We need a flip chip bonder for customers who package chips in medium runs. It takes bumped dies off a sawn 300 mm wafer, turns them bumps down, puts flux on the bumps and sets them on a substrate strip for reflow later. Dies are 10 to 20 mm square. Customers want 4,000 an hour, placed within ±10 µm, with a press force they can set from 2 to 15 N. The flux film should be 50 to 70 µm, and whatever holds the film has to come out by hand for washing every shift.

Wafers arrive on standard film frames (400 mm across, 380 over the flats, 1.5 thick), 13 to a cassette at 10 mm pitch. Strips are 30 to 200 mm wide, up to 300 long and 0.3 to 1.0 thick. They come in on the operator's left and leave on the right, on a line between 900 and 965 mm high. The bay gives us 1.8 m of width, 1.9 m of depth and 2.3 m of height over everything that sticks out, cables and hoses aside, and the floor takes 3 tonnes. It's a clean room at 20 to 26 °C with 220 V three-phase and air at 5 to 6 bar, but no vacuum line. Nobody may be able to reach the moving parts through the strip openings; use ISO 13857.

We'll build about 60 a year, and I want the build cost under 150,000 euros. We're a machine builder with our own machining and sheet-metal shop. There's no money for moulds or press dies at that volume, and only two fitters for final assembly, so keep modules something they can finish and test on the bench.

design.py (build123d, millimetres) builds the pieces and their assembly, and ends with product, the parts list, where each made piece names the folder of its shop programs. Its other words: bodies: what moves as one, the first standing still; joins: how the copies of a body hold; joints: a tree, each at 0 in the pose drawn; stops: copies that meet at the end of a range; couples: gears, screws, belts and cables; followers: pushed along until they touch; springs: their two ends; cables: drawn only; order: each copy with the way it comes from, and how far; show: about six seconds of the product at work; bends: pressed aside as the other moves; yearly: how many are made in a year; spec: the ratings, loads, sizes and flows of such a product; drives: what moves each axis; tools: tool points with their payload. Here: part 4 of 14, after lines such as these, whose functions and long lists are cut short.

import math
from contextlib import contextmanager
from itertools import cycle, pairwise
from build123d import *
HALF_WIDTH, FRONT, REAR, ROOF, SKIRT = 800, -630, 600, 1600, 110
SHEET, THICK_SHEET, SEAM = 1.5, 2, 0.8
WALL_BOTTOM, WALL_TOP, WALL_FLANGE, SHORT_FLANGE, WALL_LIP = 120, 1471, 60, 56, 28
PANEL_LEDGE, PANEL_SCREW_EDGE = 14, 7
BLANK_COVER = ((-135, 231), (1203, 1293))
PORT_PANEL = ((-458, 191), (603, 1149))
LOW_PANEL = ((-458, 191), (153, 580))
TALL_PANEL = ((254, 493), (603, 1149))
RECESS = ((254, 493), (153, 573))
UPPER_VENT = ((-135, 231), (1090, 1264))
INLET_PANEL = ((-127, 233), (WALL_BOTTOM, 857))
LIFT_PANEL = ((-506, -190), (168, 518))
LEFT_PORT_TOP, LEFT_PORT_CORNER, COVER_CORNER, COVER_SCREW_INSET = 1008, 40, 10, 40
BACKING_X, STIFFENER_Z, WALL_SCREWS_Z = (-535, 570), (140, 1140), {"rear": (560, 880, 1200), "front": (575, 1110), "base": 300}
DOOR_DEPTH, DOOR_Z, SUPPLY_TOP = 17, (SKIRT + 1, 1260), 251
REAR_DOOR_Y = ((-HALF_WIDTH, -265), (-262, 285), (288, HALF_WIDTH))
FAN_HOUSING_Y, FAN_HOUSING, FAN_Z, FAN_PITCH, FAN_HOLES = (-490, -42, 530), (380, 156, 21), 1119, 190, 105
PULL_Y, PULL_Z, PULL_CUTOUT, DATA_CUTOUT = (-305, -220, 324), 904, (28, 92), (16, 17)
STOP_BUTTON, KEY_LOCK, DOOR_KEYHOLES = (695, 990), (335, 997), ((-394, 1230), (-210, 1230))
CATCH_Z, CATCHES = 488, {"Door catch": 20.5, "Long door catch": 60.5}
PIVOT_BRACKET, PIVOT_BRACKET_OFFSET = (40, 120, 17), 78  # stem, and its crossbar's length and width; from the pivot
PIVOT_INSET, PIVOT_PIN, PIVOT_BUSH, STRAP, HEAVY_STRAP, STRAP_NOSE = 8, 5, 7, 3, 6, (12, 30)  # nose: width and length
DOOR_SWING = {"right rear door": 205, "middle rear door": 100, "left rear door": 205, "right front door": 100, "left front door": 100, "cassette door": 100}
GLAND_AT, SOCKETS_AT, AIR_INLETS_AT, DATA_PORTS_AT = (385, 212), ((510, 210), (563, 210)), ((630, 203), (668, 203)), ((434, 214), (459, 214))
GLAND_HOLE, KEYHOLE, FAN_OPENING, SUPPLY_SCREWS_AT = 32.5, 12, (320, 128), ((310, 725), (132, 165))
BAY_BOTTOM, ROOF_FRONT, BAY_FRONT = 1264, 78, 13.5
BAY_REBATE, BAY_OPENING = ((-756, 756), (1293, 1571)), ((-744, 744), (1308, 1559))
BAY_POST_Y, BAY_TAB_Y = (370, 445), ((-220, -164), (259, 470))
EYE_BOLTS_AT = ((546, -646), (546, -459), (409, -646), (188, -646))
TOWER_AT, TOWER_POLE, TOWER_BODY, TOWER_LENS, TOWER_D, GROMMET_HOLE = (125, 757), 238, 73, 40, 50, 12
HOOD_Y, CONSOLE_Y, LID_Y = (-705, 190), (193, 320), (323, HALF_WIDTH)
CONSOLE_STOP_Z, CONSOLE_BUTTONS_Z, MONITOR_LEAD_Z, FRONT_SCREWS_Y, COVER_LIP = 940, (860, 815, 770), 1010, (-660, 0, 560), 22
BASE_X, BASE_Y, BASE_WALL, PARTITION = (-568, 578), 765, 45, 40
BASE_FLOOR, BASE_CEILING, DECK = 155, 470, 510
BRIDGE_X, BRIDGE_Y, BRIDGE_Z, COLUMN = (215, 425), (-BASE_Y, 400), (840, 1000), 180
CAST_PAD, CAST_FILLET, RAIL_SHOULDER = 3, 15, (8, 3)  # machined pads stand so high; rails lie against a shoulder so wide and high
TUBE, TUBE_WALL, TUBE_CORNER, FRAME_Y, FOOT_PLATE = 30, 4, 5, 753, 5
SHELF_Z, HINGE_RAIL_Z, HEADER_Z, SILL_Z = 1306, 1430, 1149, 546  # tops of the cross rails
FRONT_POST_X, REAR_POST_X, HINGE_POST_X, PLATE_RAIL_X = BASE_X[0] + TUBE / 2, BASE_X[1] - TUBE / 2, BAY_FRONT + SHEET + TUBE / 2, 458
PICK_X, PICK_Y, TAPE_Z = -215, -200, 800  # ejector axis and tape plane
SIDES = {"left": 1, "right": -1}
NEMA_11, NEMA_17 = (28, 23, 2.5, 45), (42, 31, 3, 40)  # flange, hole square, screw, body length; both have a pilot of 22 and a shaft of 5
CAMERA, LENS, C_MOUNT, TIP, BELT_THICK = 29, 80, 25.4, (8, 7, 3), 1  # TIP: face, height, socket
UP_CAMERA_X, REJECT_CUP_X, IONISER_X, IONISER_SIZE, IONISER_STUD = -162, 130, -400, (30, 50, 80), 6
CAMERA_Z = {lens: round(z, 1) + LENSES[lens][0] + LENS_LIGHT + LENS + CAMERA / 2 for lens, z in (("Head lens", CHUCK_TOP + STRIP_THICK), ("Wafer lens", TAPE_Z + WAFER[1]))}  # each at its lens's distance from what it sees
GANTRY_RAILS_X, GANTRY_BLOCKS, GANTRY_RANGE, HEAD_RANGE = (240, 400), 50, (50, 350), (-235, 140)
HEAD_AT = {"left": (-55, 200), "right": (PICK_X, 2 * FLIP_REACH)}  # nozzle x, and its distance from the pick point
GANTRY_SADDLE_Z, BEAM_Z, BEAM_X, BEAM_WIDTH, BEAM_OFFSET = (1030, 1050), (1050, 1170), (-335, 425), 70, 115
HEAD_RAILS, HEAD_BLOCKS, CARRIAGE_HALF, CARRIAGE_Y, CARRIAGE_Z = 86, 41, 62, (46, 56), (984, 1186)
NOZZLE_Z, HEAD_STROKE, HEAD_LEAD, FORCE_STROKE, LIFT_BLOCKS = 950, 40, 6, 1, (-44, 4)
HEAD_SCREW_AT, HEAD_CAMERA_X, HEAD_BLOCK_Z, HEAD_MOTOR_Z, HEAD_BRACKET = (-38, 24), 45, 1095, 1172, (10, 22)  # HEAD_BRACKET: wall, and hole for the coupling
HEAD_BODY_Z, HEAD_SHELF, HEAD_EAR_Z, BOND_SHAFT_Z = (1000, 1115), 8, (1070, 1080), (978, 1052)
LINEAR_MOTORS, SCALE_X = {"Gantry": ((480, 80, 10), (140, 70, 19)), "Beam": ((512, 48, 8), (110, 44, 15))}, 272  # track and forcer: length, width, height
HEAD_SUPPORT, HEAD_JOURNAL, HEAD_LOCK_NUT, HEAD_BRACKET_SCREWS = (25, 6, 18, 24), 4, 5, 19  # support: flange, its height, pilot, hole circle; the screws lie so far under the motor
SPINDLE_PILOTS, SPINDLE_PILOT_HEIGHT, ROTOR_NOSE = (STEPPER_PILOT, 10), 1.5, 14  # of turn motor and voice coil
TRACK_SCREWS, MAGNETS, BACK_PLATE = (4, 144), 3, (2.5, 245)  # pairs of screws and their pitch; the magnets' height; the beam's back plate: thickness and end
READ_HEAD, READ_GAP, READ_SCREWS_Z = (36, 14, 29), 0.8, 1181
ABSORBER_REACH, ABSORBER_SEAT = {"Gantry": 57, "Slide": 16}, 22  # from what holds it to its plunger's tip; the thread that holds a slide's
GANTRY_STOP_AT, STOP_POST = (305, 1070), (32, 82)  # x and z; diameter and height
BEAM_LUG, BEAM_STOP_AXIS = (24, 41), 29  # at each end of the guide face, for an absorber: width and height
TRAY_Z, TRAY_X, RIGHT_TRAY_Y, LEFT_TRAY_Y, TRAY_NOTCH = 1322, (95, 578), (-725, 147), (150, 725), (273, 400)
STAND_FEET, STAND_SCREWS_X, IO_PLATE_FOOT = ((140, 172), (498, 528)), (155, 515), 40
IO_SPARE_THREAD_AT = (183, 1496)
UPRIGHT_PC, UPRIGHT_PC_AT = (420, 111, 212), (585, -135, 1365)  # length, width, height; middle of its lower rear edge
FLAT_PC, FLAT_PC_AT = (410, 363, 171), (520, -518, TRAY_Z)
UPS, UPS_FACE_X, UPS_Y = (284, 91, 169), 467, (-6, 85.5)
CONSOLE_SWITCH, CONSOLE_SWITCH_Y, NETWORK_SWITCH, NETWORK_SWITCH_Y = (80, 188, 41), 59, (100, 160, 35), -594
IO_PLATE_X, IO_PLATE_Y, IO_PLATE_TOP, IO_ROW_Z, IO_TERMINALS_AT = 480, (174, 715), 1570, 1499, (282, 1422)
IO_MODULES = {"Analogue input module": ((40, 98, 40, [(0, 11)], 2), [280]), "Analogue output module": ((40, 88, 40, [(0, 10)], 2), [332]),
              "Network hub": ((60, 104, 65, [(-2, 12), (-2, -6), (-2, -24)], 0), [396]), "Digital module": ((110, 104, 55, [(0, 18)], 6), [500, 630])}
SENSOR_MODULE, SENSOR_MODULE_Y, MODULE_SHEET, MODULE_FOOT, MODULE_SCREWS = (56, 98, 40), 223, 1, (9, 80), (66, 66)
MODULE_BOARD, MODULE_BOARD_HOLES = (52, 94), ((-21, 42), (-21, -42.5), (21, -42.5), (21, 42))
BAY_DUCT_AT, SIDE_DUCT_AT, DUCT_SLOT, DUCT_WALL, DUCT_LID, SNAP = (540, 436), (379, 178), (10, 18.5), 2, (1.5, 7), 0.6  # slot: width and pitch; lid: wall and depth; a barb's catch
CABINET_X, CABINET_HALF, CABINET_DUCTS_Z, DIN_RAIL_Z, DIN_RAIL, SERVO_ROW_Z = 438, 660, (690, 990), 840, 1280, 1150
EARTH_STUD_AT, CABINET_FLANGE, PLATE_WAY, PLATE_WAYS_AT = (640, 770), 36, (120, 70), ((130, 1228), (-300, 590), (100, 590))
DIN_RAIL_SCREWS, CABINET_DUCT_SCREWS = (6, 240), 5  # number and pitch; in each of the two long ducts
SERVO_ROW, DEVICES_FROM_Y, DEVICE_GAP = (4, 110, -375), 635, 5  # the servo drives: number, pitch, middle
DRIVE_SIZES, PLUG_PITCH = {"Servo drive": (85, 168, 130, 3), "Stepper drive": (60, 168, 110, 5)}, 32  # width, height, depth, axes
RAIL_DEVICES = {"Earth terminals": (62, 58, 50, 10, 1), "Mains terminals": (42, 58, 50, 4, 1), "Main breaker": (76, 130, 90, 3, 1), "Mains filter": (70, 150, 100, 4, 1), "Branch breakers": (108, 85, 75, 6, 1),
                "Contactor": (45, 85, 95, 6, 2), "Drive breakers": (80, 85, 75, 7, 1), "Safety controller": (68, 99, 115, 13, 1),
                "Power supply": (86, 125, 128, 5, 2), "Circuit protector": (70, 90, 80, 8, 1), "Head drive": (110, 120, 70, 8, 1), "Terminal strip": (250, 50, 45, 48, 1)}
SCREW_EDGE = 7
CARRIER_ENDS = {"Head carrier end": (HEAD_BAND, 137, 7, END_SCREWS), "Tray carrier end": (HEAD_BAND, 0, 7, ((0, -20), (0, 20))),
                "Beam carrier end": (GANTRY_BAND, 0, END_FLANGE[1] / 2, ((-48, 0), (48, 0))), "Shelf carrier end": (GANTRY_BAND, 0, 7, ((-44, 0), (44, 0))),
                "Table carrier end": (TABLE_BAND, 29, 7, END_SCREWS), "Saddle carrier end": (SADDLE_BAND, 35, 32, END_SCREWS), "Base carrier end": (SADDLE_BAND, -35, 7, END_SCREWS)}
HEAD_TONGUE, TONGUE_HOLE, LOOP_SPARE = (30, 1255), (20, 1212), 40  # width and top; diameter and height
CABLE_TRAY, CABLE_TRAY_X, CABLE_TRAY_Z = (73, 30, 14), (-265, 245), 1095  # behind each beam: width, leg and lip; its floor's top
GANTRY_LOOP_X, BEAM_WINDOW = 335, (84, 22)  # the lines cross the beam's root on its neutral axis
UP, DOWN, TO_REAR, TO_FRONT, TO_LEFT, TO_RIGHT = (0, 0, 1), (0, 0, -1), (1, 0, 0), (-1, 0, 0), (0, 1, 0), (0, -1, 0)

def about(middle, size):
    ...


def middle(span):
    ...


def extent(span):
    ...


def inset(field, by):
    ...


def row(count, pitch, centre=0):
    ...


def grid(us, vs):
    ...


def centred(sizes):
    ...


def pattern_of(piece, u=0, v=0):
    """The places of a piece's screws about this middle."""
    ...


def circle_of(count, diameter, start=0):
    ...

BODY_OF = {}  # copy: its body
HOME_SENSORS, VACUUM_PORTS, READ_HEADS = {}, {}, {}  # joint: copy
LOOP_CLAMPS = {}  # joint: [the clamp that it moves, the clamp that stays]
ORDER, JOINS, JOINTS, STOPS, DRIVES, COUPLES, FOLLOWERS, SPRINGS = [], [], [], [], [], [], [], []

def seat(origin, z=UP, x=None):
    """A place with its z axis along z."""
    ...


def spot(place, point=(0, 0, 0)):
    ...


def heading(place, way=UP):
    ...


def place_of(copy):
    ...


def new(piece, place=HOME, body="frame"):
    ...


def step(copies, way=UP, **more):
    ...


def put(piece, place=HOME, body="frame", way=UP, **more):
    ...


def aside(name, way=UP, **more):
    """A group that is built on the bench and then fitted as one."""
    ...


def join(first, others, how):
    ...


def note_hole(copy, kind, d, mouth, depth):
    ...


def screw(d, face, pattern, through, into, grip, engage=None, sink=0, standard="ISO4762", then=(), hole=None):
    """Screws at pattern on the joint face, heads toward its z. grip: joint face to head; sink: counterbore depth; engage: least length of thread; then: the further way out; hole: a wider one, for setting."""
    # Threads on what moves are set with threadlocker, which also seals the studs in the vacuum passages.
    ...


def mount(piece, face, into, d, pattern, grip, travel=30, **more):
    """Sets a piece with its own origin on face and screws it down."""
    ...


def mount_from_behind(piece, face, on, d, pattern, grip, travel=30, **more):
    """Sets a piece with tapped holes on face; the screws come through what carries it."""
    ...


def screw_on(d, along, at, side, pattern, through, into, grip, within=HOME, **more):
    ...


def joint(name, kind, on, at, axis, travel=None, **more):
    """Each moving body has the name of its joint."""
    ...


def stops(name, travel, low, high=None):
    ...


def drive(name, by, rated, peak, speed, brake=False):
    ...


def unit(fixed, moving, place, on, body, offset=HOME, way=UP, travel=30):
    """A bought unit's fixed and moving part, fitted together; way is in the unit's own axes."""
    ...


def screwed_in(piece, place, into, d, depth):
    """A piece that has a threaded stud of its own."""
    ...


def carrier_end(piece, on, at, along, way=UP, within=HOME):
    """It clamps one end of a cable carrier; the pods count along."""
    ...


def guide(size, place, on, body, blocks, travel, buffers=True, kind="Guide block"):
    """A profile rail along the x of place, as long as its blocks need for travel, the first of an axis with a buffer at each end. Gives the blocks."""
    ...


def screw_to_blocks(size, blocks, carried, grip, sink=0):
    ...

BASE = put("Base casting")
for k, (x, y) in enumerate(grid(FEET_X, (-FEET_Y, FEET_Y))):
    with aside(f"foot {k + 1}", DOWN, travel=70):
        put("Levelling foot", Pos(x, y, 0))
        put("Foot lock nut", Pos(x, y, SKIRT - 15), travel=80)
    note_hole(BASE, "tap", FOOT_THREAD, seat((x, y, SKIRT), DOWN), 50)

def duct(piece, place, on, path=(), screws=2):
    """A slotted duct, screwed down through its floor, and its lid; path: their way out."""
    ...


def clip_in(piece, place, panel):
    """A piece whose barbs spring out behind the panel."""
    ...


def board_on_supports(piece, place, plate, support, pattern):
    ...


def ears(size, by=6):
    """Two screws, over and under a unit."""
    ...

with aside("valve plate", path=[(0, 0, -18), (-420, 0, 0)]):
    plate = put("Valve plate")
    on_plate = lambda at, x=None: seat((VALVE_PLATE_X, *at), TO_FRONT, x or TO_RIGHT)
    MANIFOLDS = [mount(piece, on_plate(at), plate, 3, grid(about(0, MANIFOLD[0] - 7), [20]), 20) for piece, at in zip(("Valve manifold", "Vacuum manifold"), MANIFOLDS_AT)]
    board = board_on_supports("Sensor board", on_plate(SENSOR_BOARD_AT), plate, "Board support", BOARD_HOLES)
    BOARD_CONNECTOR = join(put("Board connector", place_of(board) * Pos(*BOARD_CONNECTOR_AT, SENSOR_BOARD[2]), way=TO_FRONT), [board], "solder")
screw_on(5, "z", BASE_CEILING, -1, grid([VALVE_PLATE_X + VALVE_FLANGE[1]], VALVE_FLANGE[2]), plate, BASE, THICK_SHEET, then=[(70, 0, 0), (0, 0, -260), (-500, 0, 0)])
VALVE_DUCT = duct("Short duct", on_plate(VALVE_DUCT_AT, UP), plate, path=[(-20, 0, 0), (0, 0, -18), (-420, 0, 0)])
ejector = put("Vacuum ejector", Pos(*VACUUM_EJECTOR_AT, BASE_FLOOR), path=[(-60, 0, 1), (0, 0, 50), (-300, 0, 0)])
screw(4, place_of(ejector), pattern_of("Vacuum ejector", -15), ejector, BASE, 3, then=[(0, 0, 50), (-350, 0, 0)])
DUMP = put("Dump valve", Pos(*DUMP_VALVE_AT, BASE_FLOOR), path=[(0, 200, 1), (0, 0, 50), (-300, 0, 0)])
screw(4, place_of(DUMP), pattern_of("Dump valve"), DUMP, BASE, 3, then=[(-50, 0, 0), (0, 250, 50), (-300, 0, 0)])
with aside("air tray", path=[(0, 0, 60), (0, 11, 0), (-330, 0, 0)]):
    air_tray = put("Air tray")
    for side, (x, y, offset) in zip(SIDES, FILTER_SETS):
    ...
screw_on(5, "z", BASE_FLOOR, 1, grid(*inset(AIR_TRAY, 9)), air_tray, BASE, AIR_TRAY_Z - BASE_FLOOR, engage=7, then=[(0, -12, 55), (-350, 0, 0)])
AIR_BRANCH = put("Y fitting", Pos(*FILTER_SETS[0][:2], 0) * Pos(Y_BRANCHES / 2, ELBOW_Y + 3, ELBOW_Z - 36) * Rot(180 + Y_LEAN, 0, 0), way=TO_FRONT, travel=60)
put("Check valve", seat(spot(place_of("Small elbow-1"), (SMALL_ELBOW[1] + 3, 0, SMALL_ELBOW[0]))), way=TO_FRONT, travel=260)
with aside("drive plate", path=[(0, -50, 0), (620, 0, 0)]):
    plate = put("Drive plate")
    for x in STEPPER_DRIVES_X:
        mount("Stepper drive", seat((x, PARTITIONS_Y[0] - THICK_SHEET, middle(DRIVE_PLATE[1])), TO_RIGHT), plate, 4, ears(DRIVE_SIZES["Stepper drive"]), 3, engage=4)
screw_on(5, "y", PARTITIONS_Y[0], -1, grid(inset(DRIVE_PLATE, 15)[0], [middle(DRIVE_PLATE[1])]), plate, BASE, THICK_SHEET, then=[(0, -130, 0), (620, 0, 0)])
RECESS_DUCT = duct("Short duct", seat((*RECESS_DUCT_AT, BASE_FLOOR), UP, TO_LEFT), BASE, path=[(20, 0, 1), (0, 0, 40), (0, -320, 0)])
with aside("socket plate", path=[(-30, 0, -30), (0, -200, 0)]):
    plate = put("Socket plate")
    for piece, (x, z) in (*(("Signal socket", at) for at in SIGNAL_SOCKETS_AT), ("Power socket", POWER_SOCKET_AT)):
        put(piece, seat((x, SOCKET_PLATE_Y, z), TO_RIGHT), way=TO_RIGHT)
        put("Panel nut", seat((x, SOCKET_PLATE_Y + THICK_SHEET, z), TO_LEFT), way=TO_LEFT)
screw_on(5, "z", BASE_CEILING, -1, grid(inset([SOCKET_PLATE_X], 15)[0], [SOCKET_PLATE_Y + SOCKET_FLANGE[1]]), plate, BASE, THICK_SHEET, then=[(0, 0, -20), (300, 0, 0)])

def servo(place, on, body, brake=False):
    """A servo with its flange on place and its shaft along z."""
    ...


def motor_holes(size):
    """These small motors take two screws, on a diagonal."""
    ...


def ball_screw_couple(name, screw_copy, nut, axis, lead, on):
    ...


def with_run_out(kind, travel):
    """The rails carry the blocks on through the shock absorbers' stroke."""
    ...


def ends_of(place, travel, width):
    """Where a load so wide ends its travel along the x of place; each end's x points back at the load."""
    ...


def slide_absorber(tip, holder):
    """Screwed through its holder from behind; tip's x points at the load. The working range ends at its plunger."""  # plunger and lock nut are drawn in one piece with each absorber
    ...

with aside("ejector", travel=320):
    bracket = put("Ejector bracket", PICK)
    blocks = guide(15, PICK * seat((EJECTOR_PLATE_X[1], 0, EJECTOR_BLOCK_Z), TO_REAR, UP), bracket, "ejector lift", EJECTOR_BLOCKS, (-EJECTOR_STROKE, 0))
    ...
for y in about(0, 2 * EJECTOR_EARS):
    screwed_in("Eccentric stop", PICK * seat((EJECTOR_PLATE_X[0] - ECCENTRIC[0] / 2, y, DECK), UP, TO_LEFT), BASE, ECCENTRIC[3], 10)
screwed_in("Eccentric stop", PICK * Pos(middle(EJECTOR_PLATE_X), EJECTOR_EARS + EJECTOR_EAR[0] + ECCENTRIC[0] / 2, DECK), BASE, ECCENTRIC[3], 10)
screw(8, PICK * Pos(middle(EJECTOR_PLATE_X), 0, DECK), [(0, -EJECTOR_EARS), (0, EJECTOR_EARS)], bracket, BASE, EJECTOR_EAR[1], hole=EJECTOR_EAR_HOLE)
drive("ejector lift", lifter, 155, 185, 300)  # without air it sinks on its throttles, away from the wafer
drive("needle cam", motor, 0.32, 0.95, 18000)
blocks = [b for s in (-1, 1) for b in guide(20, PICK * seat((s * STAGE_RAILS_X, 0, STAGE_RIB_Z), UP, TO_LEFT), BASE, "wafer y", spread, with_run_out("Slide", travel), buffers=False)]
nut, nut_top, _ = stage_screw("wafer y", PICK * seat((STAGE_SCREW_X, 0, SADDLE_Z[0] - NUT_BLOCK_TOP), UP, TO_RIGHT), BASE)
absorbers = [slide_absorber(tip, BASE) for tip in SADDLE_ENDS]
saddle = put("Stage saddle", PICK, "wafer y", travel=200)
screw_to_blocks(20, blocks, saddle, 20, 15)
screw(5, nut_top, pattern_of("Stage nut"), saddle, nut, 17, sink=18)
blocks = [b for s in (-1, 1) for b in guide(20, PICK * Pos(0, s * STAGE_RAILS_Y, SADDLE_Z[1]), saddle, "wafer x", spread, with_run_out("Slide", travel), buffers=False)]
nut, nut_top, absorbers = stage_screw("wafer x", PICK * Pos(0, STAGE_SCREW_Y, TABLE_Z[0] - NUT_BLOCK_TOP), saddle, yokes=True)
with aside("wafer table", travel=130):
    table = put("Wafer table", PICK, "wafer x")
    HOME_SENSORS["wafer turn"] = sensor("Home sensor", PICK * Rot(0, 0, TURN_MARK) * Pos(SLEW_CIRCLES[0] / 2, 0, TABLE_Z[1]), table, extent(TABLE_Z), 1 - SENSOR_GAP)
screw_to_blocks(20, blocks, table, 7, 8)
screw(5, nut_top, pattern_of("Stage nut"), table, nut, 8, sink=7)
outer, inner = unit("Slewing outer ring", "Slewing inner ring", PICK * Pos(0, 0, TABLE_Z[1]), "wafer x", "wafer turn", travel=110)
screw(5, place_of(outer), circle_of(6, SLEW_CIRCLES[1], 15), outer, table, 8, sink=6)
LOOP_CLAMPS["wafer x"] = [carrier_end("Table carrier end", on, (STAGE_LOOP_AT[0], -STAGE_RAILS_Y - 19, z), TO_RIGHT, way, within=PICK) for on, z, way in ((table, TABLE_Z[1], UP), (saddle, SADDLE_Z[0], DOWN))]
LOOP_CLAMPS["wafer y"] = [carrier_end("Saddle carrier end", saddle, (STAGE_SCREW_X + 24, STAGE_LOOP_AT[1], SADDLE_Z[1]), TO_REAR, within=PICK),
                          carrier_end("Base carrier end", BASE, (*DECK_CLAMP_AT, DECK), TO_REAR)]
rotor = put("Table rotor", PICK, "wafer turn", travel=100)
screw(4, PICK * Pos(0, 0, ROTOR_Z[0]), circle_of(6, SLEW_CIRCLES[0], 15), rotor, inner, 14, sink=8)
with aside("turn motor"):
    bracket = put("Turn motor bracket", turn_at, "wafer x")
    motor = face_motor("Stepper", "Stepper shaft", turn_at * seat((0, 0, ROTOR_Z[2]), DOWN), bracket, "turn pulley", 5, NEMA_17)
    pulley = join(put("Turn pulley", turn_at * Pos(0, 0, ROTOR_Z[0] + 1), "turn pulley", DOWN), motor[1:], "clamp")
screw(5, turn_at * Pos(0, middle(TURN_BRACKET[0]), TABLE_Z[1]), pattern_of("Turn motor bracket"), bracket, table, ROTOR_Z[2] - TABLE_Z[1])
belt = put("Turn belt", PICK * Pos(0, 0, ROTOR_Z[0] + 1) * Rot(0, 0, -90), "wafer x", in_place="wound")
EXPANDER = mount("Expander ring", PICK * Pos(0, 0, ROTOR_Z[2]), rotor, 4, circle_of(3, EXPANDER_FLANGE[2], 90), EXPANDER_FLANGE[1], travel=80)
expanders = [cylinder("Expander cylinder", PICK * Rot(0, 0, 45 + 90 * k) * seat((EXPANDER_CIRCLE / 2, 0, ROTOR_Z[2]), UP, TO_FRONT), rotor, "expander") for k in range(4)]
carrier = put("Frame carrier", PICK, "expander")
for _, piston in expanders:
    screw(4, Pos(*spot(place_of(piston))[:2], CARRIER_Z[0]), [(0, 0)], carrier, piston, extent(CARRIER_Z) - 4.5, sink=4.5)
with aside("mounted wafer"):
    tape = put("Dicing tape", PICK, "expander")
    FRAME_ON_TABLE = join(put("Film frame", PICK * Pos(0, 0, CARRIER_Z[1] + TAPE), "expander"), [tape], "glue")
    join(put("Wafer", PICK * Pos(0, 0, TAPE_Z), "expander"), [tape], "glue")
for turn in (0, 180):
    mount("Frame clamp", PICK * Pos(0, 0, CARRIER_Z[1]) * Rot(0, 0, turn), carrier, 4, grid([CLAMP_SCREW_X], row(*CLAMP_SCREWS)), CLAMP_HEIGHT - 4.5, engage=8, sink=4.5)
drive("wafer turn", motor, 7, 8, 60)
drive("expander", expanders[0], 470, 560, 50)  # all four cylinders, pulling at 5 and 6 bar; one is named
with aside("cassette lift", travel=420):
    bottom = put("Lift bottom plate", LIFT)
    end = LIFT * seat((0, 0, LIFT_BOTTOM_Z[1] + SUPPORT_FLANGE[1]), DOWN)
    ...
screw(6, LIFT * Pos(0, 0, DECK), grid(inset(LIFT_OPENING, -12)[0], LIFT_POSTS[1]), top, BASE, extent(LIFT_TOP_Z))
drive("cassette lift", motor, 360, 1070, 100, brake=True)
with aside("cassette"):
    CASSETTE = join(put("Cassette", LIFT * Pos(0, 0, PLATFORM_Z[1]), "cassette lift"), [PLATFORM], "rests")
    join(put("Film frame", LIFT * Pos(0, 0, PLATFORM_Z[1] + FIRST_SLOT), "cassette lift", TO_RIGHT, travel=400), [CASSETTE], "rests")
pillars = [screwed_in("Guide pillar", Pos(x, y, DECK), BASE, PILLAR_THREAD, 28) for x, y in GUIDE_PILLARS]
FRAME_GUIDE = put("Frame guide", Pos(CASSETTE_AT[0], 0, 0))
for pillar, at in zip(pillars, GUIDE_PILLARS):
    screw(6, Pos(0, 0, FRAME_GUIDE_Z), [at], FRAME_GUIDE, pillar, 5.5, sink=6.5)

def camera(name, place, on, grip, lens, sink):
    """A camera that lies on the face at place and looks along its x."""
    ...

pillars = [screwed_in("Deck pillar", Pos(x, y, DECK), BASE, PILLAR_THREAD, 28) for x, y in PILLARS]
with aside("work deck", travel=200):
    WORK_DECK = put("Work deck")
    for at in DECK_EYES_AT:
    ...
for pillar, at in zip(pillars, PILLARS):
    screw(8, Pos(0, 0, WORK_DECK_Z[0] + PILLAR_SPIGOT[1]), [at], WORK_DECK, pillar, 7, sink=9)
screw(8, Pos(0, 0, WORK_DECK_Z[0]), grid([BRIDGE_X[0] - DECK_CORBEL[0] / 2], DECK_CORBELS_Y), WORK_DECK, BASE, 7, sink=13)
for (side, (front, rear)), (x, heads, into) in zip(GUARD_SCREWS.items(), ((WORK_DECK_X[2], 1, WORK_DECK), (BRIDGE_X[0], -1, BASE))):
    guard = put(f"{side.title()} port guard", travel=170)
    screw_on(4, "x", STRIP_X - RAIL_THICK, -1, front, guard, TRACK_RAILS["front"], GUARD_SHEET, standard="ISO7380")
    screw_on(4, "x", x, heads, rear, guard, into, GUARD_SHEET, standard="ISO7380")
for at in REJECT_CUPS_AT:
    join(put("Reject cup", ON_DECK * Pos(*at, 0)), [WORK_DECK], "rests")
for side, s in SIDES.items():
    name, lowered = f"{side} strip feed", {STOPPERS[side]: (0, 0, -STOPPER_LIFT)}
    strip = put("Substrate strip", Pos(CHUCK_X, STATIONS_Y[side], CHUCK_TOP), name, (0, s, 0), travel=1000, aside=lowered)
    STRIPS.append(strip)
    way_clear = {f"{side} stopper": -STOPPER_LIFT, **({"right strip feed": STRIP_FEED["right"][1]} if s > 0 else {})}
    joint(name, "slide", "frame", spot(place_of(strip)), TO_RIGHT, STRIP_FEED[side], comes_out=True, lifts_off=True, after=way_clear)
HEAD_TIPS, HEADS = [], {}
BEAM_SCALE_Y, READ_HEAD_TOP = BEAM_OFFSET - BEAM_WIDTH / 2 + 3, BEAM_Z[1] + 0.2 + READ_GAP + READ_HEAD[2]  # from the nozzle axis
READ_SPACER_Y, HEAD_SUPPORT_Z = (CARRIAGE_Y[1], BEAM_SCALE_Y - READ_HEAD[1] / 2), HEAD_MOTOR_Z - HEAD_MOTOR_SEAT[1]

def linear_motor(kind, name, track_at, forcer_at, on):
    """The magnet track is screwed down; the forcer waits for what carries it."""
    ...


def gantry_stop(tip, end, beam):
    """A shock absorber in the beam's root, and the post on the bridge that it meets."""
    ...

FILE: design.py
for side, s in SIDES.items():
    x, across = HEAD_AT[side]
    gantry, traverse, lift, turn, force = (f"{side} {word}" for word in ("gantry", "head traverse", "head lift", "head turn", "bond force"))
    beam_y, bridge_x, top = PICK_Y + s * (across + BEAM_OFFSET), middle(BRIDGE_X), BRIDGE_Z[1]
    inward, travel = (0, -s, 0), (GANTRY_RANGE[0] - across, GANTRY_RANGE[1] - across)
    along = lambda at_x, z=top, way=UP: seat((at_x, beam_y, z), way, (0, s, 0))
    blocks = [b for rail_x in GANTRY_RAILS_X for b in guide(20, along(rail_x), BASE, gantry, about(0, 2 * GANTRY_BLOCKS), with_run_out("Gantry", travel), buffers=False)]
    motor = linear_motor("Gantry", gantry, along(bridge_x + 6) * Pos(middle(travel), 0, 0), along(bridge_x + 6, GANTRY_SADDLE_Z[0], DOWN), BASE)
    join(put("Scale", along(SCALE_X) * Pos(middle(travel), 0, 0)), [BASE], "glue")
    with aside(f"{gantry} saddle"):
        saddle = put("Gantry saddle", Pos(bridge_x, beam_y, GANTRY_SADDLE_Z[0]), gantry)
        step(motor[1:], DOWN)
        screw(5, along(bridge_x + 6, GANTRY_SADDLE_Z[0]), pattern_of("Gantry forcer"), saddle, motor[1], 12, sink=8 + RAIL_SHOULDER[1])
        READ_HEADS[gantry] = mount_from_behind("Read head", along(SCALE_X, GANTRY_SADDLE_Z[0], DOWN), saddle, 3, pattern_of("Read head"), 15, sink=5)
    screw_to_blocks(20, blocks, saddle, 11, 9 + RAIL_SHOULDER[1])
    joint(gantry, "slide", "frame", (bridge_x, beam_y, top), (0, s, 0), travel)
    drive(gantry, motor, 300, 750, 2000)
    gantry_travel, span = travel, BEAM_WIDTH + 2 * ABSORBER_REACH["Gantry"]

    head = HEADS[side] = Pos(x, PICK_Y + s * across, 0) * Rot(0, 0, 90 - 90 * s)
    travel, beam_z = (HEAD_RANGE[0] - x, HEAD_RANGE[1] - x), middle(BEAM_Z)
    on_beam = lambda z: seat((x, beam_y - s * BEAM_WIDTH / 2, z), inward, TO_REAR)
    front, back = (head * seat((0, y, 0), way, TO_REAR) for y, way in zip(CARRIAGE_Y, (TO_RIGHT, TO_LEFT)))  # their y is up and down
    with aside(f"{side} beam", travel=150):
        beam = put("Gantry beam", Pos(0, beam_y, beam_z) * Rot(90 - 90 * s, 0, 0), gantry)
        back_plate = join(put("Beam back plate", place_of(beam), gantry, (0, s, 0)), [beam], "glue")  # toughened epoxy on both flanges and every rib
        tray_at = seat((middle(CABLE_TRAY_X), beam_y + s * (BEAM_WIDTH / 2 + BACK_PLATE[0]), CABLE_TRAY_Z), UP, (s, 0, 0))
        cable_tray = join(put("Cable tray", tray_at, gantry, (0, s, 0)), [back_plate], "glue")
        blocks = [b for z in about(beam_z, HEAD_RAILS) for b in guide(15, on_beam(z), beam, traverse, about(0, 2 * HEAD_BLOCKS), with_run_out("Slide", travel), buffers=False)]
        motor = linear_motor("Beam", traverse, on_beam(beam_z) * Pos(middle(travel), 0, 0), back * Pos(0, -beam_z, 0), beam)
        join(put("Scale", Pos(middle(HEAD_RANGE), spot(head, (0, BEAM_SCALE_Y, 0))[1], BEAM_Z[1]), gantry), [beam], "glue")
        with aside(f"{side} carriage", inward):
            carriage = put("Head carriage", head, traverse)
            step(motor[1:], (0, s, 0))
            screw_on(4, "y", CARRIAGE_Y[1], -1, pattern_of("Beam forcer", 0, beam_z), carriage, motor[1], 5.5, within=head, sink=4.5)
            spacer = put("Read head spacer", head, traverse, (0, s, 0))
            READ_HEADS[traverse] = put("Read head", head * seat((0, BEAM_SCALE_Y, READ_HEAD_TOP), DOWN), traverse, (0, s, 0))  # by its side holes, its window down over the scale
            screw_on(3, "y", READ_SPACER_Y[1], -1, pattern_of("Read head", 0, READ_SCREWS_Z), [carriage, spacer], READ_HEADS[traverse], extent(READ_SPACER_Y) + 5, within=head, sink=5)
        screw_to_blocks(15, blocks, carriage, 5.5, 4.5)
        joint(traverse, "slide", gantry, spot(on_beam(beam_z)), TO_REAR, travel)
        drive(traverse, motor, 80, 240, 2000)
        stops(traverse, travel, *((carriage, slide_absorber(tip, beam)) for tip in ends_of(on_beam(beam_z) * Pos(0, 0, BEAM_STOP_AXIS), travel, 2 * CARRIAGE_HALF)))

        blocks = guide(12, head * seat((0, CARRIAGE_Y[0], HEAD_BLOCK_Z), TO_RIGHT, UP), carriage, lift, LIFT_BLOCKS, (-HEAD_STROKE, 0), kind="Short guide block")
        body = put("Head body", head, lift, inward)
        screw_to_blocks(12, blocks, body, 5, 3)
        motor_at, coil_at = (head * seat((0, 0, z), DOWN) for z in inset([HEAD_BODY_Z], HEAD_SHELF)[0])
        coil, off_pilot, out = (new("Voice coil", coil_at, lift), new("Voice coil magnet", coil_at, force)), SPINDLE_PILOT_HEIGHT + 0.2, (0, -60 * s, 0)
        step(coil, path=[(0, 0, -off_pilot), out])
        screw(3, coil_at * Rot(180, 0, 0), pattern_of("Voice coil"), body, coil[0], HEAD_SHELF, engage=3)
        turner = new("Turn motor", motor_at, lift), new("Turn motor rotor", motor_at, turn)
        step(turner, path=[(0, 0, off_pilot), out], aside={coil[1]: (0, 0, off_pilot + 0.2)})
        screw(NEMA_11[2], motor_at, motor_holes(NEMA_11), body, turner[0], HEAD_SHELF, engage=3)
        put("Bond shaft", head * Pos(0, 0, BOND_SHAFT_Z[0]), force, DOWN, travel=100)
        VACUUM_PORTS[lift] = screwed_in("Vacuum barb", coil_at * seat((0, 0, -SPINDLE_PILOT_HEIGHT), DOWN), coil[0], 3, 4)
        holder = put("Collet holder", head * Pos(0, 0, NOZZLE_Z), force, DOWN)
        HEAD_TIPS.append(join(put("Rubber tip", head * Pos(0, 0, NOZZLE_Z), force, DOWN), [holder], "press"))
        line = head * Pos(*HEAD_SCREW_AT, 0)
        shaft, nut = unit("Head screw", "Head nut", line * Pos(0, 0, HEAD_EAR_Z[1]), f"{lift} screw", lift, travel=80)
        screw(2.5, place_of(nut), pattern_of("Head nut"), nut, body, 4)
        with aside(f"{side} head motor bracket", travel=50):
            bracket = put("Head motor bracket", line, traverse)
            mount("Head support", line * seat((0, 0, HEAD_SUPPORT_Z), DOWN), bracket, 3, circle_of(2, HEAD_SUPPORT[3], 45), HEAD_SUPPORT[1])
        screw(4, front, pattern_of("Head motor bracket", HEAD_SCREW_AT[0], HEAD_MOTOR_Z - HEAD_BRACKET_SCREWS), bracket, carriage, HEAD_BRACKET[0])
        put("Head lock nut", line * Pos(0, 0, HEAD_SUPPORT_Z + HEAD_BRACKET[0]), f"{lift} screw", travel=50)
        coupling = join(put("Head coupling", line * Pos(0, 0, HEAD_MOTOR_Z - 39), f"{lift} screw", travel=50), [shaft], "clamp")
        motor = servo(line * seat((0, 0, HEAD_MOTOR_Z), DOWN), bracket, f"{lift} screw", brake=True)
        join(coupling, motor[1:], "clamp")
        with aside(f"{side} head camera", inward):
            block = put("Camera block", head * Pos(HEAD_CAMERA_X, 0, CAMERA_Z["Head lens"]), traverse)
            camera(f"{side} head camera", place_of(block) * seat((0, CAMERA / 2, 0), TO_RIGHT, DOWN), block, 22, "Head lens", CARRIAGE_Y[0] - CAMERA / 2 - 22)
        screw(4, front, pattern_of("Camera block", HEAD_CAMERA_X, CAMERA_Z["Head lens"] + CAMERA - SCREW_EDGE), block, carriage, 24, sink=CARRIAGE_Y[0] - CAMERA / 2 - 24)
    screw(8, Pos(bridge_x, beam_y, BEAM_Z[0]), pattern_of("Gantry beam", 15), beam, saddle, extent(BEAM_Z) - 14, sink=14)
    stops(gantry, gantry_travel, *(gantry_stop(tip, end, beam) for tip, end in zip(*(ends_of(along(GANTRY_STOP_AT[0]), run, span) for run in ((0, 0), gantry_travel)))))
    arm = carrier_end("Head carrier end", carriage, (0, middle(CARRIAGE_Y), HEAD_TONGUE[1]), TO_LEFT, within=head)
    band_y = spot(place_of(arm), (CARRIER_ENDS["Head carrier end"][1], 0, 0))[1]
    LOOP_CLAMPS[traverse] = [arm, carrier_end("Tray carrier end", cable_tray, (middle(CABLE_TRAY_X), band_y, CABLE_TRAY_Z), (0, s, 0))]
    LOOP_CLAMPS[gantry] = [carrier_end("Beam carrier end", beam, (GANTRY_LOOP_X, beam_y - s * BEAM_WIDTH / 2, beam_z), TO_REAR, inward)]
    joint(lift, "slide", traverse, spot(head, (0, CARRIAGE_Y[0], HEAD_BLOCK_Z)), UP, (-HEAD_STROKE, 0), after={traverse: REJECT_CUP_X - x})  # over the work, the contact sensor ends the stroke sooner
    ball_screw_couple(lift, shaft, nut, UP, HEAD_LEAD, traverse)
    drive(lift, motor, 300, 900, 300, brake=True)  # at 3000 rpm; the support unit takes the thrust
    joint(turn, "hinge", lift, spot(motor_at), UP, (-180, 180))
    drive(turn, turner, 0.05, 0.08, 1800)
    joint(force, "slide", turn, spot(motor_at), UP, (0, FORCE_STROKE))
    stops(force, (0, FORCE_STROKE), (coil[1], turner[1]), (holder, turner[1]))
    drive(force, coil, 8, 25, 100)
    DRIVES[-1]["with"] = turn  # the coil only pushes; its magnet turns with the shaft

# ---- Cover frame: MIG welded in a jig
with aside("cover frame", path=[(0, 0, 10), (-72, 0, 0), (0, 0, 900)]):
    SIDE_FRAMES = {}
    for side, s in SIDES.items():
        with aside(f"{side} side frame", (0, s, 0), travel=60):
            at = Pos(0, s * FRAME_Y, 0)
            rear_post = put("Rear post", at * Pos(REAR_POST_X, 0, DECK + FOOT_PLATE))
            side_rail = join(put("Side rail", at, way=TO_FRONT, travel=40), [rear_post], "weld")
            rafter = join(put("Rafter", at, way=TO_FRONT, travel=40), [side_rail], "weld")
            front_post = join(put("Front post", at, way=DOWN, travel=40), [rafter], "weld")
            hinge_post = join(put("Hinge post", at * Pos(HINGE_POST_X, 0, SHELF_Z), travel=40), [side_rail], "weld")
            shoes = [join(put("Post foot", at * Pos(x, 0, DECK) * Rot(0, 0, turn), way=DOWN, travel=20), [post], "weld")
                     for x, turn, post in ((FRONT_POST_X, -45 - 45 * s, front_post), (REAR_POST_X, 135 + 45 * s, rear_post))]
            SIDE_FRAMES[s] = {"rear": rear_post, "rail": side_rail, "front": front_post, "hinge": hinge_post, "feet": shoes}
        if s > 0:
            CROSS = {"rear": (REAR_POST_X, SHELF_Z, "rear"), "plate": (PLATE_RAIL_X, SHELF_Z, "rail"), "shelf": (HINGE_POST_X, SHELF_Z, "rail"),
                     "hinge": (HINGE_POST_X, HINGE_RAIL_Z, "hinge"), "header": (FRONT_POST_X, HEADER_Z, "front"), "sill": (FRONT_POST_X, SILL_Z, "front")}
            CROSS_RAILS = {name: put(f"{name.title()} cross rail", Pos(x, 0, z - TUBE / 2), way=TO_RIGHT, travel=40) for name, (x, z, _) in CROSS.items()}
    for name, rail in CROSS_RAILS.items():
        join(rail, [frame[CROSS[name][2]] for frame in SIDE_FRAMES.values()], "weld")
for frame in SIDE_FRAMES.values():
    for shoe in frame["feet"]:
        screw(8, place_of(shoe), [(26, 49), (49, 26)], shoe, BASE, FOOT_PLATE)

# ---- Power cabinet
DEVICE_Y = {}  # piece: the y of each copy on the rail
with aside("cabinet plate", TO_REAR, travel=200):
    plate = put("Cabinet plate")
    on_plate = lambda y, z: seat((CABINET_X, y, z), TO_REAR)
    LOWER_DUCT, UPPER_DUCT = (duct("Cabinet duct", on_plate(0, z), plate, screws=CABINET_DUCT_SCREWS) for z in CABINET_DUCTS_Z)
    SERVO_DRIVES_Y = row(*SERVO_ROW)
    for y in SERVO_DRIVES_Y:
        mount("Servo drive", on_plate(y, SERVO_ROW_Z), plate, 4, ears(DRIVE_SIZES["Servo drive"]), 3, engage=4)
    rail, edge = mount("DIN rail", on_plate(0, DIN_RAIL_Z), plate, 4, grid(row(*DIN_RAIL_SCREWS), [0]), 1, engage=4, standard="ISO7380"), DEVICES_FROM_Y
    for piece, (width, _, _, _, count) in RAIL_DEVICES.items():
        for _ in range(count):
            DEVICE_Y.setdefault(piece, []).append(edge - width / 2)
            join(put(piece, on_plate(edge - width / 2, DIN_RAIL_Z), way=TO_REAR), [rail], "snap")
            edge -= width + DEVICE_GAP
    EARTH_STUD = screwed_in("Earth stud", on_plate(*EARTH_STUD_AT), plate, 5, 6)
for level, side, into in ((DECK, 1, BASE), (SHELF_Z - TUBE, -1, CROSS_RAILS["plate"])):
    screw_on(5, "z", level, side, grid([PLATE_RAIL_X], (-630, 630)), plate, into, THICK_SHEET, engage=5, standard="ISO7380")


# ---- Side walls and their flush panels
def panel_screws(field, across=2, up=2):
    (x0, x1), (z0, z1) = inset(field, PANEL_SCREW_EDGE + SEAM)
    return [(x0 + (x1 - x0) * i / (across - 1), z0 + (z1 - z0) * j / (up - 1)) for i in range(across) for j in range(up) if i in (0, across - 1) or j in (0, up - 1)]


def cover_screws(field):
    return grid(inset(field, COVER_SCREW_INSET)[0], inset(field, PANEL_SCREW_EDGE + SEAM)[1])


FLUSH_PANELS = {"right": {"Blank cover": cover_screws(BLANK_COVER), "Port panel": panel_screws(PORT_PANEL, 3, 3), "Low vent panel": panel_screws(LOW_PANEL, 3, 3), "Tall vent panel": panel_screws(TALL_PANEL, 2, 3)},
                "left": {"Upper vent panel": cover_screws(UPPER_VENT), "Inlet vent panel": panel_screws((INLET_PANEL[0], (WALL_BOTTOM, 800)), 2, 3), "Lift vent panel": panel_screws(LIFT_PANEL)}}
for side, s in SIDES.items():
    out = (0, s, 0)
    with aside(f"{side} wall", out, travel=120):
        wall = put(f"{side.title()} wall")
        backing = join(put(f"{side.title()} wall backing", way=(0, -s, 0), travel=120), [wall], "weld")  # spot welded
        front_flange = wall if s > 0 else join(put("Wall stiffener", way=TO_LEFT, travel=120), [wall], "weld")
    screw_on(5, "x", BASE_X[1], 1, grid([s * FRAME_Y], WALL_SCREWS_Z["rear"]), wall, SIDE_FRAMES[s]["rear"], SHEET, engage=5, standard="ISO7380")
    screw_on(5, "x", BASE_X[1], 1, [(s * FRAME_Y, WALL_SCREWS_Z["base"])], wall, BASE, SHEET, standard="ISO7380")
    screw_on(5, "x", BASE_X[0], -1, grid([s * FRAME_Y], WALL_SCREWS_Z["front"]), front_flange, SIDE_FRAMES[s]["front"], SHEET, engage=5, standard="ISO7380")
    screw_on(5, "x", BASE_X[0], -1, [(s * FRAME_Y, WALL_SCREWS_Z["base"])], front_flange, BASE, SHEET, standard="ISO7380")
    for piece, pattern in FLUSH_PANELS[side].items():
        screw_on(4, "y", s * (HALF_WIDTH - SHEET), s, pattern, put(piece, way=out, travel=20), backing, SHEET, engage=4, standard="ISO7045")
for x, z in panel_screws(inset(RECESS, -2), 2, 3):  # for the recess's cover
    note_hole(backing, "tap", 4, seat((x, SHEET - HALF_WIDTH, z), TO_RIGHT), 2 * THICK_SHEET)

# ---- Top housing, with tower and lifting eyes
with aside("top housing", travel=400):
    HOUSING = put("Top housing")
    BAY_BACKING = join(put("Bay backing", way=TO_FRONT, travel=30), [HOUSING], "weld")  # spot welded
    for y in (*inset(BAY_OPENING, -6)[0], *about(middle(BAY_TAB_Y[0]), 26)):  # for the bay's covers
        note_hole(BAY_BACKING, "tap", 4, seat((REAR - SHEET, y, BAY_OPENING[1][1] + 3), TO_REAR), 2 * THICK_SHEET)
    for s in SIDES.values():
        join(put("Housing cheek", Pos(0, s * (HALF_WIDTH - SHEET / 2), 0), way=(0, s, 0), travel=20), [HOUSING], "weld")  # TIG, dressed flush
    for x, y in EYE_BOLTS_AT:  # they lift the top housing alone; the machine is lifted by the base's M24 holes
        put("Eye bolt", Pos(x, y, ROOF), travel=20)
        put("Eye bolt nut", Pos(x, y, ROOF - SHEET - 6.8), way=DOWN, travel=15)
    tower = Pos(*TOWER_AT, ROOF)
    join(put("Grommet", tower, way=DOWN, travel=10), [HOUSING], "snap")
    lenses = [new(f"Tower lens {colour}", tower * Pos(0, 0, TOWER_POLE + TOWER_BODY + k * TOWER_LENS)) for k, colour in enumerate(("green", "amber", "red"))]
    step([pole := new("Tower pole", tower), new("Tower body", tower * Pos(0, 0, TOWER_POLE)), *lenses, new("Tower cap", tower * Pos(0, 0, TOWER_POLE + TOWER_BODY + 3 * TOWER_LENS))], travel=20)
    screw(4, tower * Rot(180, 0, 0), circle_of(3, 48), HOUSING, pole, SHEET, engage=4, standard="ISO7045")
screw_on(5, "x", BAY_FRONT + SHEET, -1, grid(FRONT_SCREWS_Y, [SHELF_Z - TUBE / 2]), HOUSING, CROSS_RAILS["shelf"], SHEET, engage=5, standard="ISO7380")  # the hinges' and the console's screws hold it to the hinge rail


# ---- Doors
def flush_pull(door, at, out):
    return clip_in("Flush pull", seat(at, out), door)


def stop_button(name, on, at, out, t):
    place = seat(at, out)
    guard, button = unit("Stop button guard", "Stop button", place, BODY_OF[on], name, travel=50)
    put("Panel nut", place * Pos(0, 0, -t) * Rot(180, 0, 0), BODY_OF[on], heading(place, DOWN))
    joint(name, "slide", BODY_OF[on], at, out, (-4, 0), holds_by=[guard, button])
    stops(name, (-4, 0), (button, guard))


def pivots(name, door, axis, z, ways, swing, pieces, **more):
    """A pivot under and over a door; ways: where each strap points. Gives the straps."""
    straps = []
    for level, inward, way, piece in zip(z, (UP, DOWN), ways, pieces):
        strap, bush = unit(piece, "Pivot bush", seat((*axis, level), inward, way), "frame", name, way=DOWN, travel=15)
        join(bush, [door], "snap")
        straps.append(strap)
    joint(name, "hinge", "frame", (*axis, middle(z)), (0, 0, swing), (0, DOOR_SWING[name]), holds_by="hand", **more)  # it swings free, and a magnetic catch holds it shut
    return straps


STRAP_OUTER, HEAVY_OUTER, STRAP_INNER = Pos(0, 0, -1 - STRAP), Pos(0, 0, -1 - HEAVY_STRAP), Pos(0, 0, -1) * Rot(180, 0, 0)  # joint faces, heads toward the strap's other side
STRAP_END, STRAP_FAR, STRAP_NEAR = [(106, 0), (122, 0)], [(62, 0), (76, 0)], [(26, 0), (46, 0)]

REAR_PIVOTS = [(REAR - PIVOT_INSET, y) for y in (REAR_DOOR_Y[0][0] + PIVOT_INSET, REAR_DOOR_Y[1][1] - PIVOT_INSET, REAR_DOOR_Y[2][1] - PIVOT_INSET)]
PIVOT_BRACKETS, PIVOT_BRACKET_Z = [], (BAY_BOTTOM + SHEET, SHELF_Z - TUBE)

SUPPLY_SCREWS = grid(*SUPPLY_SCREWS_AT)


def supply_panel(strap):
    """It carries the left rear door's lower pivot, and goes on with that door."""
    panel = put("Supply panel", way=DOWN)
    screw(4, place_of(strap) * STRAP_OUTER * Rot(180, 0, 0), STRAP_NEAR, panel, strap, SHEET, engage=STRAP, standard="ISO7380")
    for piece, places in (("Mains gland", [GLAND_AT]), ("Air bulkhead", AIR_INLETS_AT), ("Line socket", SOCKETS_AT)):
        for at in places:
            put(piece, seat((REAR, *at), TO_REAR), way=TO_REAR, travel=30)
            put("Gland nut" if piece == "Mains gland" else "Panel nut", seat((REAR - SHEET, *at), TO_FRONT), way=TO_FRONT, travel=30)
    for at in DATA_PORTS_AT:
        clip_in("Data port", seat((REAR, *at), TO_REAR), panel)
    return panel


def quarter_turn(name, fixed, turning, cam):
    """A cam that locks a door of the power cabinet."""
    joint(name, "hinge", BODY_OF[fixed], spot(place_of(fixed)), TO_REAR, (0, 90), holds_by=[fixed, turning])
    stops(name, (0, 90), (cam, fixed))


REAR_CATCHES = [screwed_in("Door catch", seat((BASE_X[1], y, CATCH_Z), TO_REAR), BASE, 5, 8) for y in PULL_Y]
BASE_STUD = screwed_in("Earth stud", seat((BASE_X[1], EARTH_STUD_AT[0], CATCH_Z), TO_REAR, DOWN), BASE, 5, 8)
for k, which, swing in ((0, "right", -1), (2, "left", 1), (1, "middle", 1)):
    name, latch = f"{which} rear door", f"{which} door latch"
    along, catch = (0, -swing, 0), REAR_CATCHES[k]
    PIVOT_BRACKETS.append(put("Pivot bracket", Pos(REAR_POST_X, REAR_PIVOTS[k][1] - swing * PIVOT_BRACKET_OFFSET, PIVOT_BRACKET_Z[0]), path=[(0, -45 * swing, 0), (-16, 0, 0), (0, 0, -20), (120, 0, 0)]))
    with aside(name, path=[(100, 0, 0)] if which == "left" else [(0, 0, -8), (100, 0, 0)]):
        door = put(name.capitalize(), body=name)
        housing_at = Pos(REAR, FAN_HOUSING_Y[k], FAN_Z)
        housing = join(put("Fan housing", housing_at, name, TO_REAR, travel=20), [door], "weld")  # tacked
        for y in about(0, FAN_PITCH):
            mount_from_behind("Fan", housing_at * seat((FAN_HOUSING[2] - SHEET, y, 0), TO_FRONT), housing, 4, grid(about(0, FAN_HOLES), about(0, FAN_HOLES)), SHEET, standard="ISO7045")
            join(put("Air ribbon", housing_at * Pos(FAN_HOUSING[2], y, FAN_HOLES / 2), name, TO_REAR, travel=20), [housing], "glue")
        flush_pull(door, (REAR, PULL_Y[k], PULL_Z), TO_REAR)
        if which == "left":
            stop_button("rear stop", door, (REAR, *STOP_BUTTON), TO_REAR, SHEET)
            lock = unit("Key lock", "Key lock plug", seat((REAR, *KEY_LOCK), TO_REAR, TO_RIGHT), name, latch)
            put("Panel nut", seat((REAR - SHEET, *KEY_LOCK), TO_FRONT), name, TO_FRONT, travel=30)
            quarter_turn(latch, *lock, put("Key lock cam", place_of(lock[0]), latch, TO_FRONT))  # it reaches behind the middle door's edge
        else:
            lock = unit("Door latch", "Door latch cam", seat((REAR, *DOOR_KEYHOLES[k]), TO_REAR, UP), name, latch, way=DOWN)
            quarter_turn(latch, join(lock[0], [door], "weld"), lock[1], lock[1])  # it reaches behind the top housing's lip
        lower, upper = pivots(name, door, REAR_PIVOTS[k], (SUPPLY_TOP + STRAP + 1 if which == "left" else DOOR_Z[0], DOOR_Z[1]), (along if which == "left" else (-1, -swing, 0), along), swing,
                              ("Pivot strap" if which == "left" else "Heavy pivot strap", "Pivot strap"), after={latch: 90})
        if which == "left":
            SUPPLY = supply_panel(lower)
    screw(4, place_of(upper) * STRAP_OUTER * Rot(180, 0, 0), STRAP_NEAR, [PIVOT_BRACKETS[-1], HOUSING], upper, SHEET + extent(PIVOT_BRACKET_Z) - 5, engage=STRAP, sink=5,
          then=[(0, -60 * swing, 0), (0, 0, 60), (40, 0, 0)])
    stops(name, [0], (door, catch))
    if which == "left":
        screw_on(5, "x", REAR - SHEET, 1, SUPPLY_SCREWS, SUPPLY, BASE, SHEET, standard="ISO7380")
    else:
        screw(4, place_of(lower) * STRAP_INNER, STRAP_FAR, lower, BASE, HEAVY_STRAP, standard="ISO7380")

# ---- Electronics bay
with aside("shelf", path=[(0, 0, 30), (620, 0, 0)]):
    SHELF = put("Shelf")
    for y in about(middle(BAY_TAB_Y[0]), 26):  # for the bay's covers
        note_hole(SHELF, "tap", 4, seat((REAR - SHEET, y, BAY_REBATE[1][0] + 4), TO_REAR), 2 * THICK_SHEET)
    for side, s in SIDES.items():
        LOOP_CLAMPS[f"{side} gantry"].append(carrier_end("Shelf carrier end", SHELF, (GANTRY_LOOP_X, PICK_Y + s * (middle(GANTRY_RANGE) + BEAM_OFFSET - BEAM_WIDTH / 2 + 6), SHELF_Z), TO_REAR, DOWN))
screw_on(5, "z", SHELF_Z, 1, grid([HINGE_POST_X], (-600, 600)), SHELF, CROSS_RAILS["shelf"], THICK_SHEET, engage=5, standard="ISO7380")
for bracket in PIVOT_BRACKETS:  # they tie the doors' upper pivots and the top housing's rear to the frame
    screw(6, place_of(bracket) * Pos(0, 0, extent(PIVOT_BRACKET_Z)), [(0, 0)], [SHELF, CROSS_RAILS["rear"]], bracket, TUBE + THICK_SHEET, engage=8, standard="ISO7380")
THROUGH_BAY = [(0, 0, 4), (560, 0, 0)]
left_tray = put("Left bay tray", path=THROUGH_BAY)
screw_on(4, "z", SHELF_Z + THICK_SHEET, 1, [(TRAY_X[0] + 10, 220), *grid([500], inset([LEFT_TRAY_Y], 10)[0])], left_tray, SHELF, TRAY_Z - SHELF_Z - THICK_SHEET, engage=4, standard="ISO7045")
BAY_DUCT = duct("Bay duct", seat((*BAY_DUCT_AT, TRAY_Z), UP, TO_LEFT), left_tray, path=THROUGH_BAY)
with aside("I/O plate", path=[(0, 0, 4), (-10, -500, 0), (0, 0, 320)]):
    plate, module_at = put("IO plate"), seat((IO_PLATE_X, SENSOR_MODULE_Y, IO_ROW_Z), TO_REAR)
    note_hole(plate, "tap", 4, seat((IO_PLATE_X, *IO_SPARE_THREAD_AT), TO_REAR), 2 * THICK_SHEET)
    board_on_supports("Sensor module board", module_at, plate, "Tall board support", MODULE_BOARD_HOLES)
    mount("Sensor module cover", module_at, plate, 3, grid(*centred(MODULE_SCREWS)), MODULE_SHEET, travel=50, engage=4, standard="ISO7045")
    for piece, (size, places) in IO_MODULES.items():
        for y in places:
            mount(piece, seat((IO_PLATE_X, y, IO_ROW_Z), TO_REAR), plate, 3, ears(size, 4), 2, engage=3, standard="ISO7045")
    mount("Signal terminals", seat((IO_PLATE_X, *IO_TERMINALS_AT), TO_REAR), plate, 3, pattern_of("Signal terminals"), 2, engage=3, standard="ISO7045")
screw_on(4, "z", TRAY_Z, 1, grid([IO_PLATE_X - 22], inset([IO_PLATE_Y], 60)[0]), plate, left_tray, THICK_SHEET, engage=4, standard="ISO7380", then=[(0, -500, 0), (0, 0, 320)])
SIDE_DUCT = duct("Side duct", Pos(*SIDE_DUCT_AT, TRAY_Z), left_tray, path=[(0, -200, 1), (0, 0, 320)])
with aside("computer tray", path=THROUGH_BAY):
    right_tray = put("Right bay tray")
    stand = put("Computer stand")
    screw_on(4, "z", TRAY_Z, 1, grid(STAND_SCREWS_X, [UPRIGHT_PC_AT[1]]), stand, right_tray, THICK_SHEET, engage=4, standard="ISO7380")
    flat_pc = mount("Vision computer", Pos(*FLAT_PC_AT), right_tray, 4, grid([-FLAT_PC[0] / 2], about(0, FLAT_PC[1] + 20)), 2, engage=4, standard="ISO7380")
    join(put("Network switch", Pos(FLAT_PC_AT[0], NETWORK_SWITCH_Y, TRAY_Z + FLAT_PC[2])), [flat_pc], "rests")
    backups = [join(put("Backup supply", Pos(UPS_FACE_X, y, TRAY_Z), travel=180), [right_tray], "rests") for y in UPS_Y]
    join(put("Console switch", Pos(UPS_FACE_X, CONSOLE_SWITCH_Y, TRAY_Z + UPS[2])), backups, "rests")
screw_on(4, "z", SHELF_Z + THICK_SHEET, 1, [(TRAY_X[0] + 10, -280), *grid([535], inset([RIGHT_TRAY_Y], 10)[0])], right_tray, SHELF, TRAY_Z - SHELF_Z - THICK_SHEET, engage=4, standard="ISO7045")
upright_pc = put("Sequence computer", Pos(*UPRIGHT_PC_AT), path=[(-30, 0, 1), (0, 0, 260)])
screw(4, place_of(upright_pc), grid([-UPRIGHT_PC[0] / 2], about(0, UPRIGHT_PC[1] + 20)), upright_pc, stand, 2, engage=4, standard="ISO7380", then=[(0, 0, 260)])

post = put("Bay post", way=TO_REAR, travel=20)
for z, into in ((BAY_REBATE[1][0] + 7, SHELF), (BAY_REBATE[1][1] - 8, BAY_BACKING)):
    screw_on(3, "x", REAR - SHEET, 1, grid(about(middle(BAY_POST_Y), 36), [z]), post, into, SHEET, engage=3.5, standard="ISO7045")

# ---- Front: lower cover, console, doors
LOWER_COVER_SCREWS = grid(FRONT_SCREWS_Y, (SKIRT + COVER_LIP / 2 + 1, SILL_Z - TUBE / 2))
with aside("lower cover", TO_FRONT, travel=60):
    cover = put("Lower cover")
    for y, out in ((HOOD_Y[0] + SHEET / 2, TO_RIGHT), (HALF_WIDTH - SHEET / 2, TO_LEFT)):
        join(put("Lower cover cheek", Pos(0, y, 0), way=out, travel=20), [cover], "weld")
for pattern, into, engage in ((LOWER_COVER_SCREWS[::2], BASE, None), (LOWER_COVER_SCREWS[1::2], CROSS_RAILS["sill"], 5)):
    screw_on(5, "x", BASE_X[0], -1, pattern, cover, into, SHEET, engage=engage, standard="ISO7380")

BESIDE_CONSOLE = [(0, -130, 0), (-700, 0, 0)]
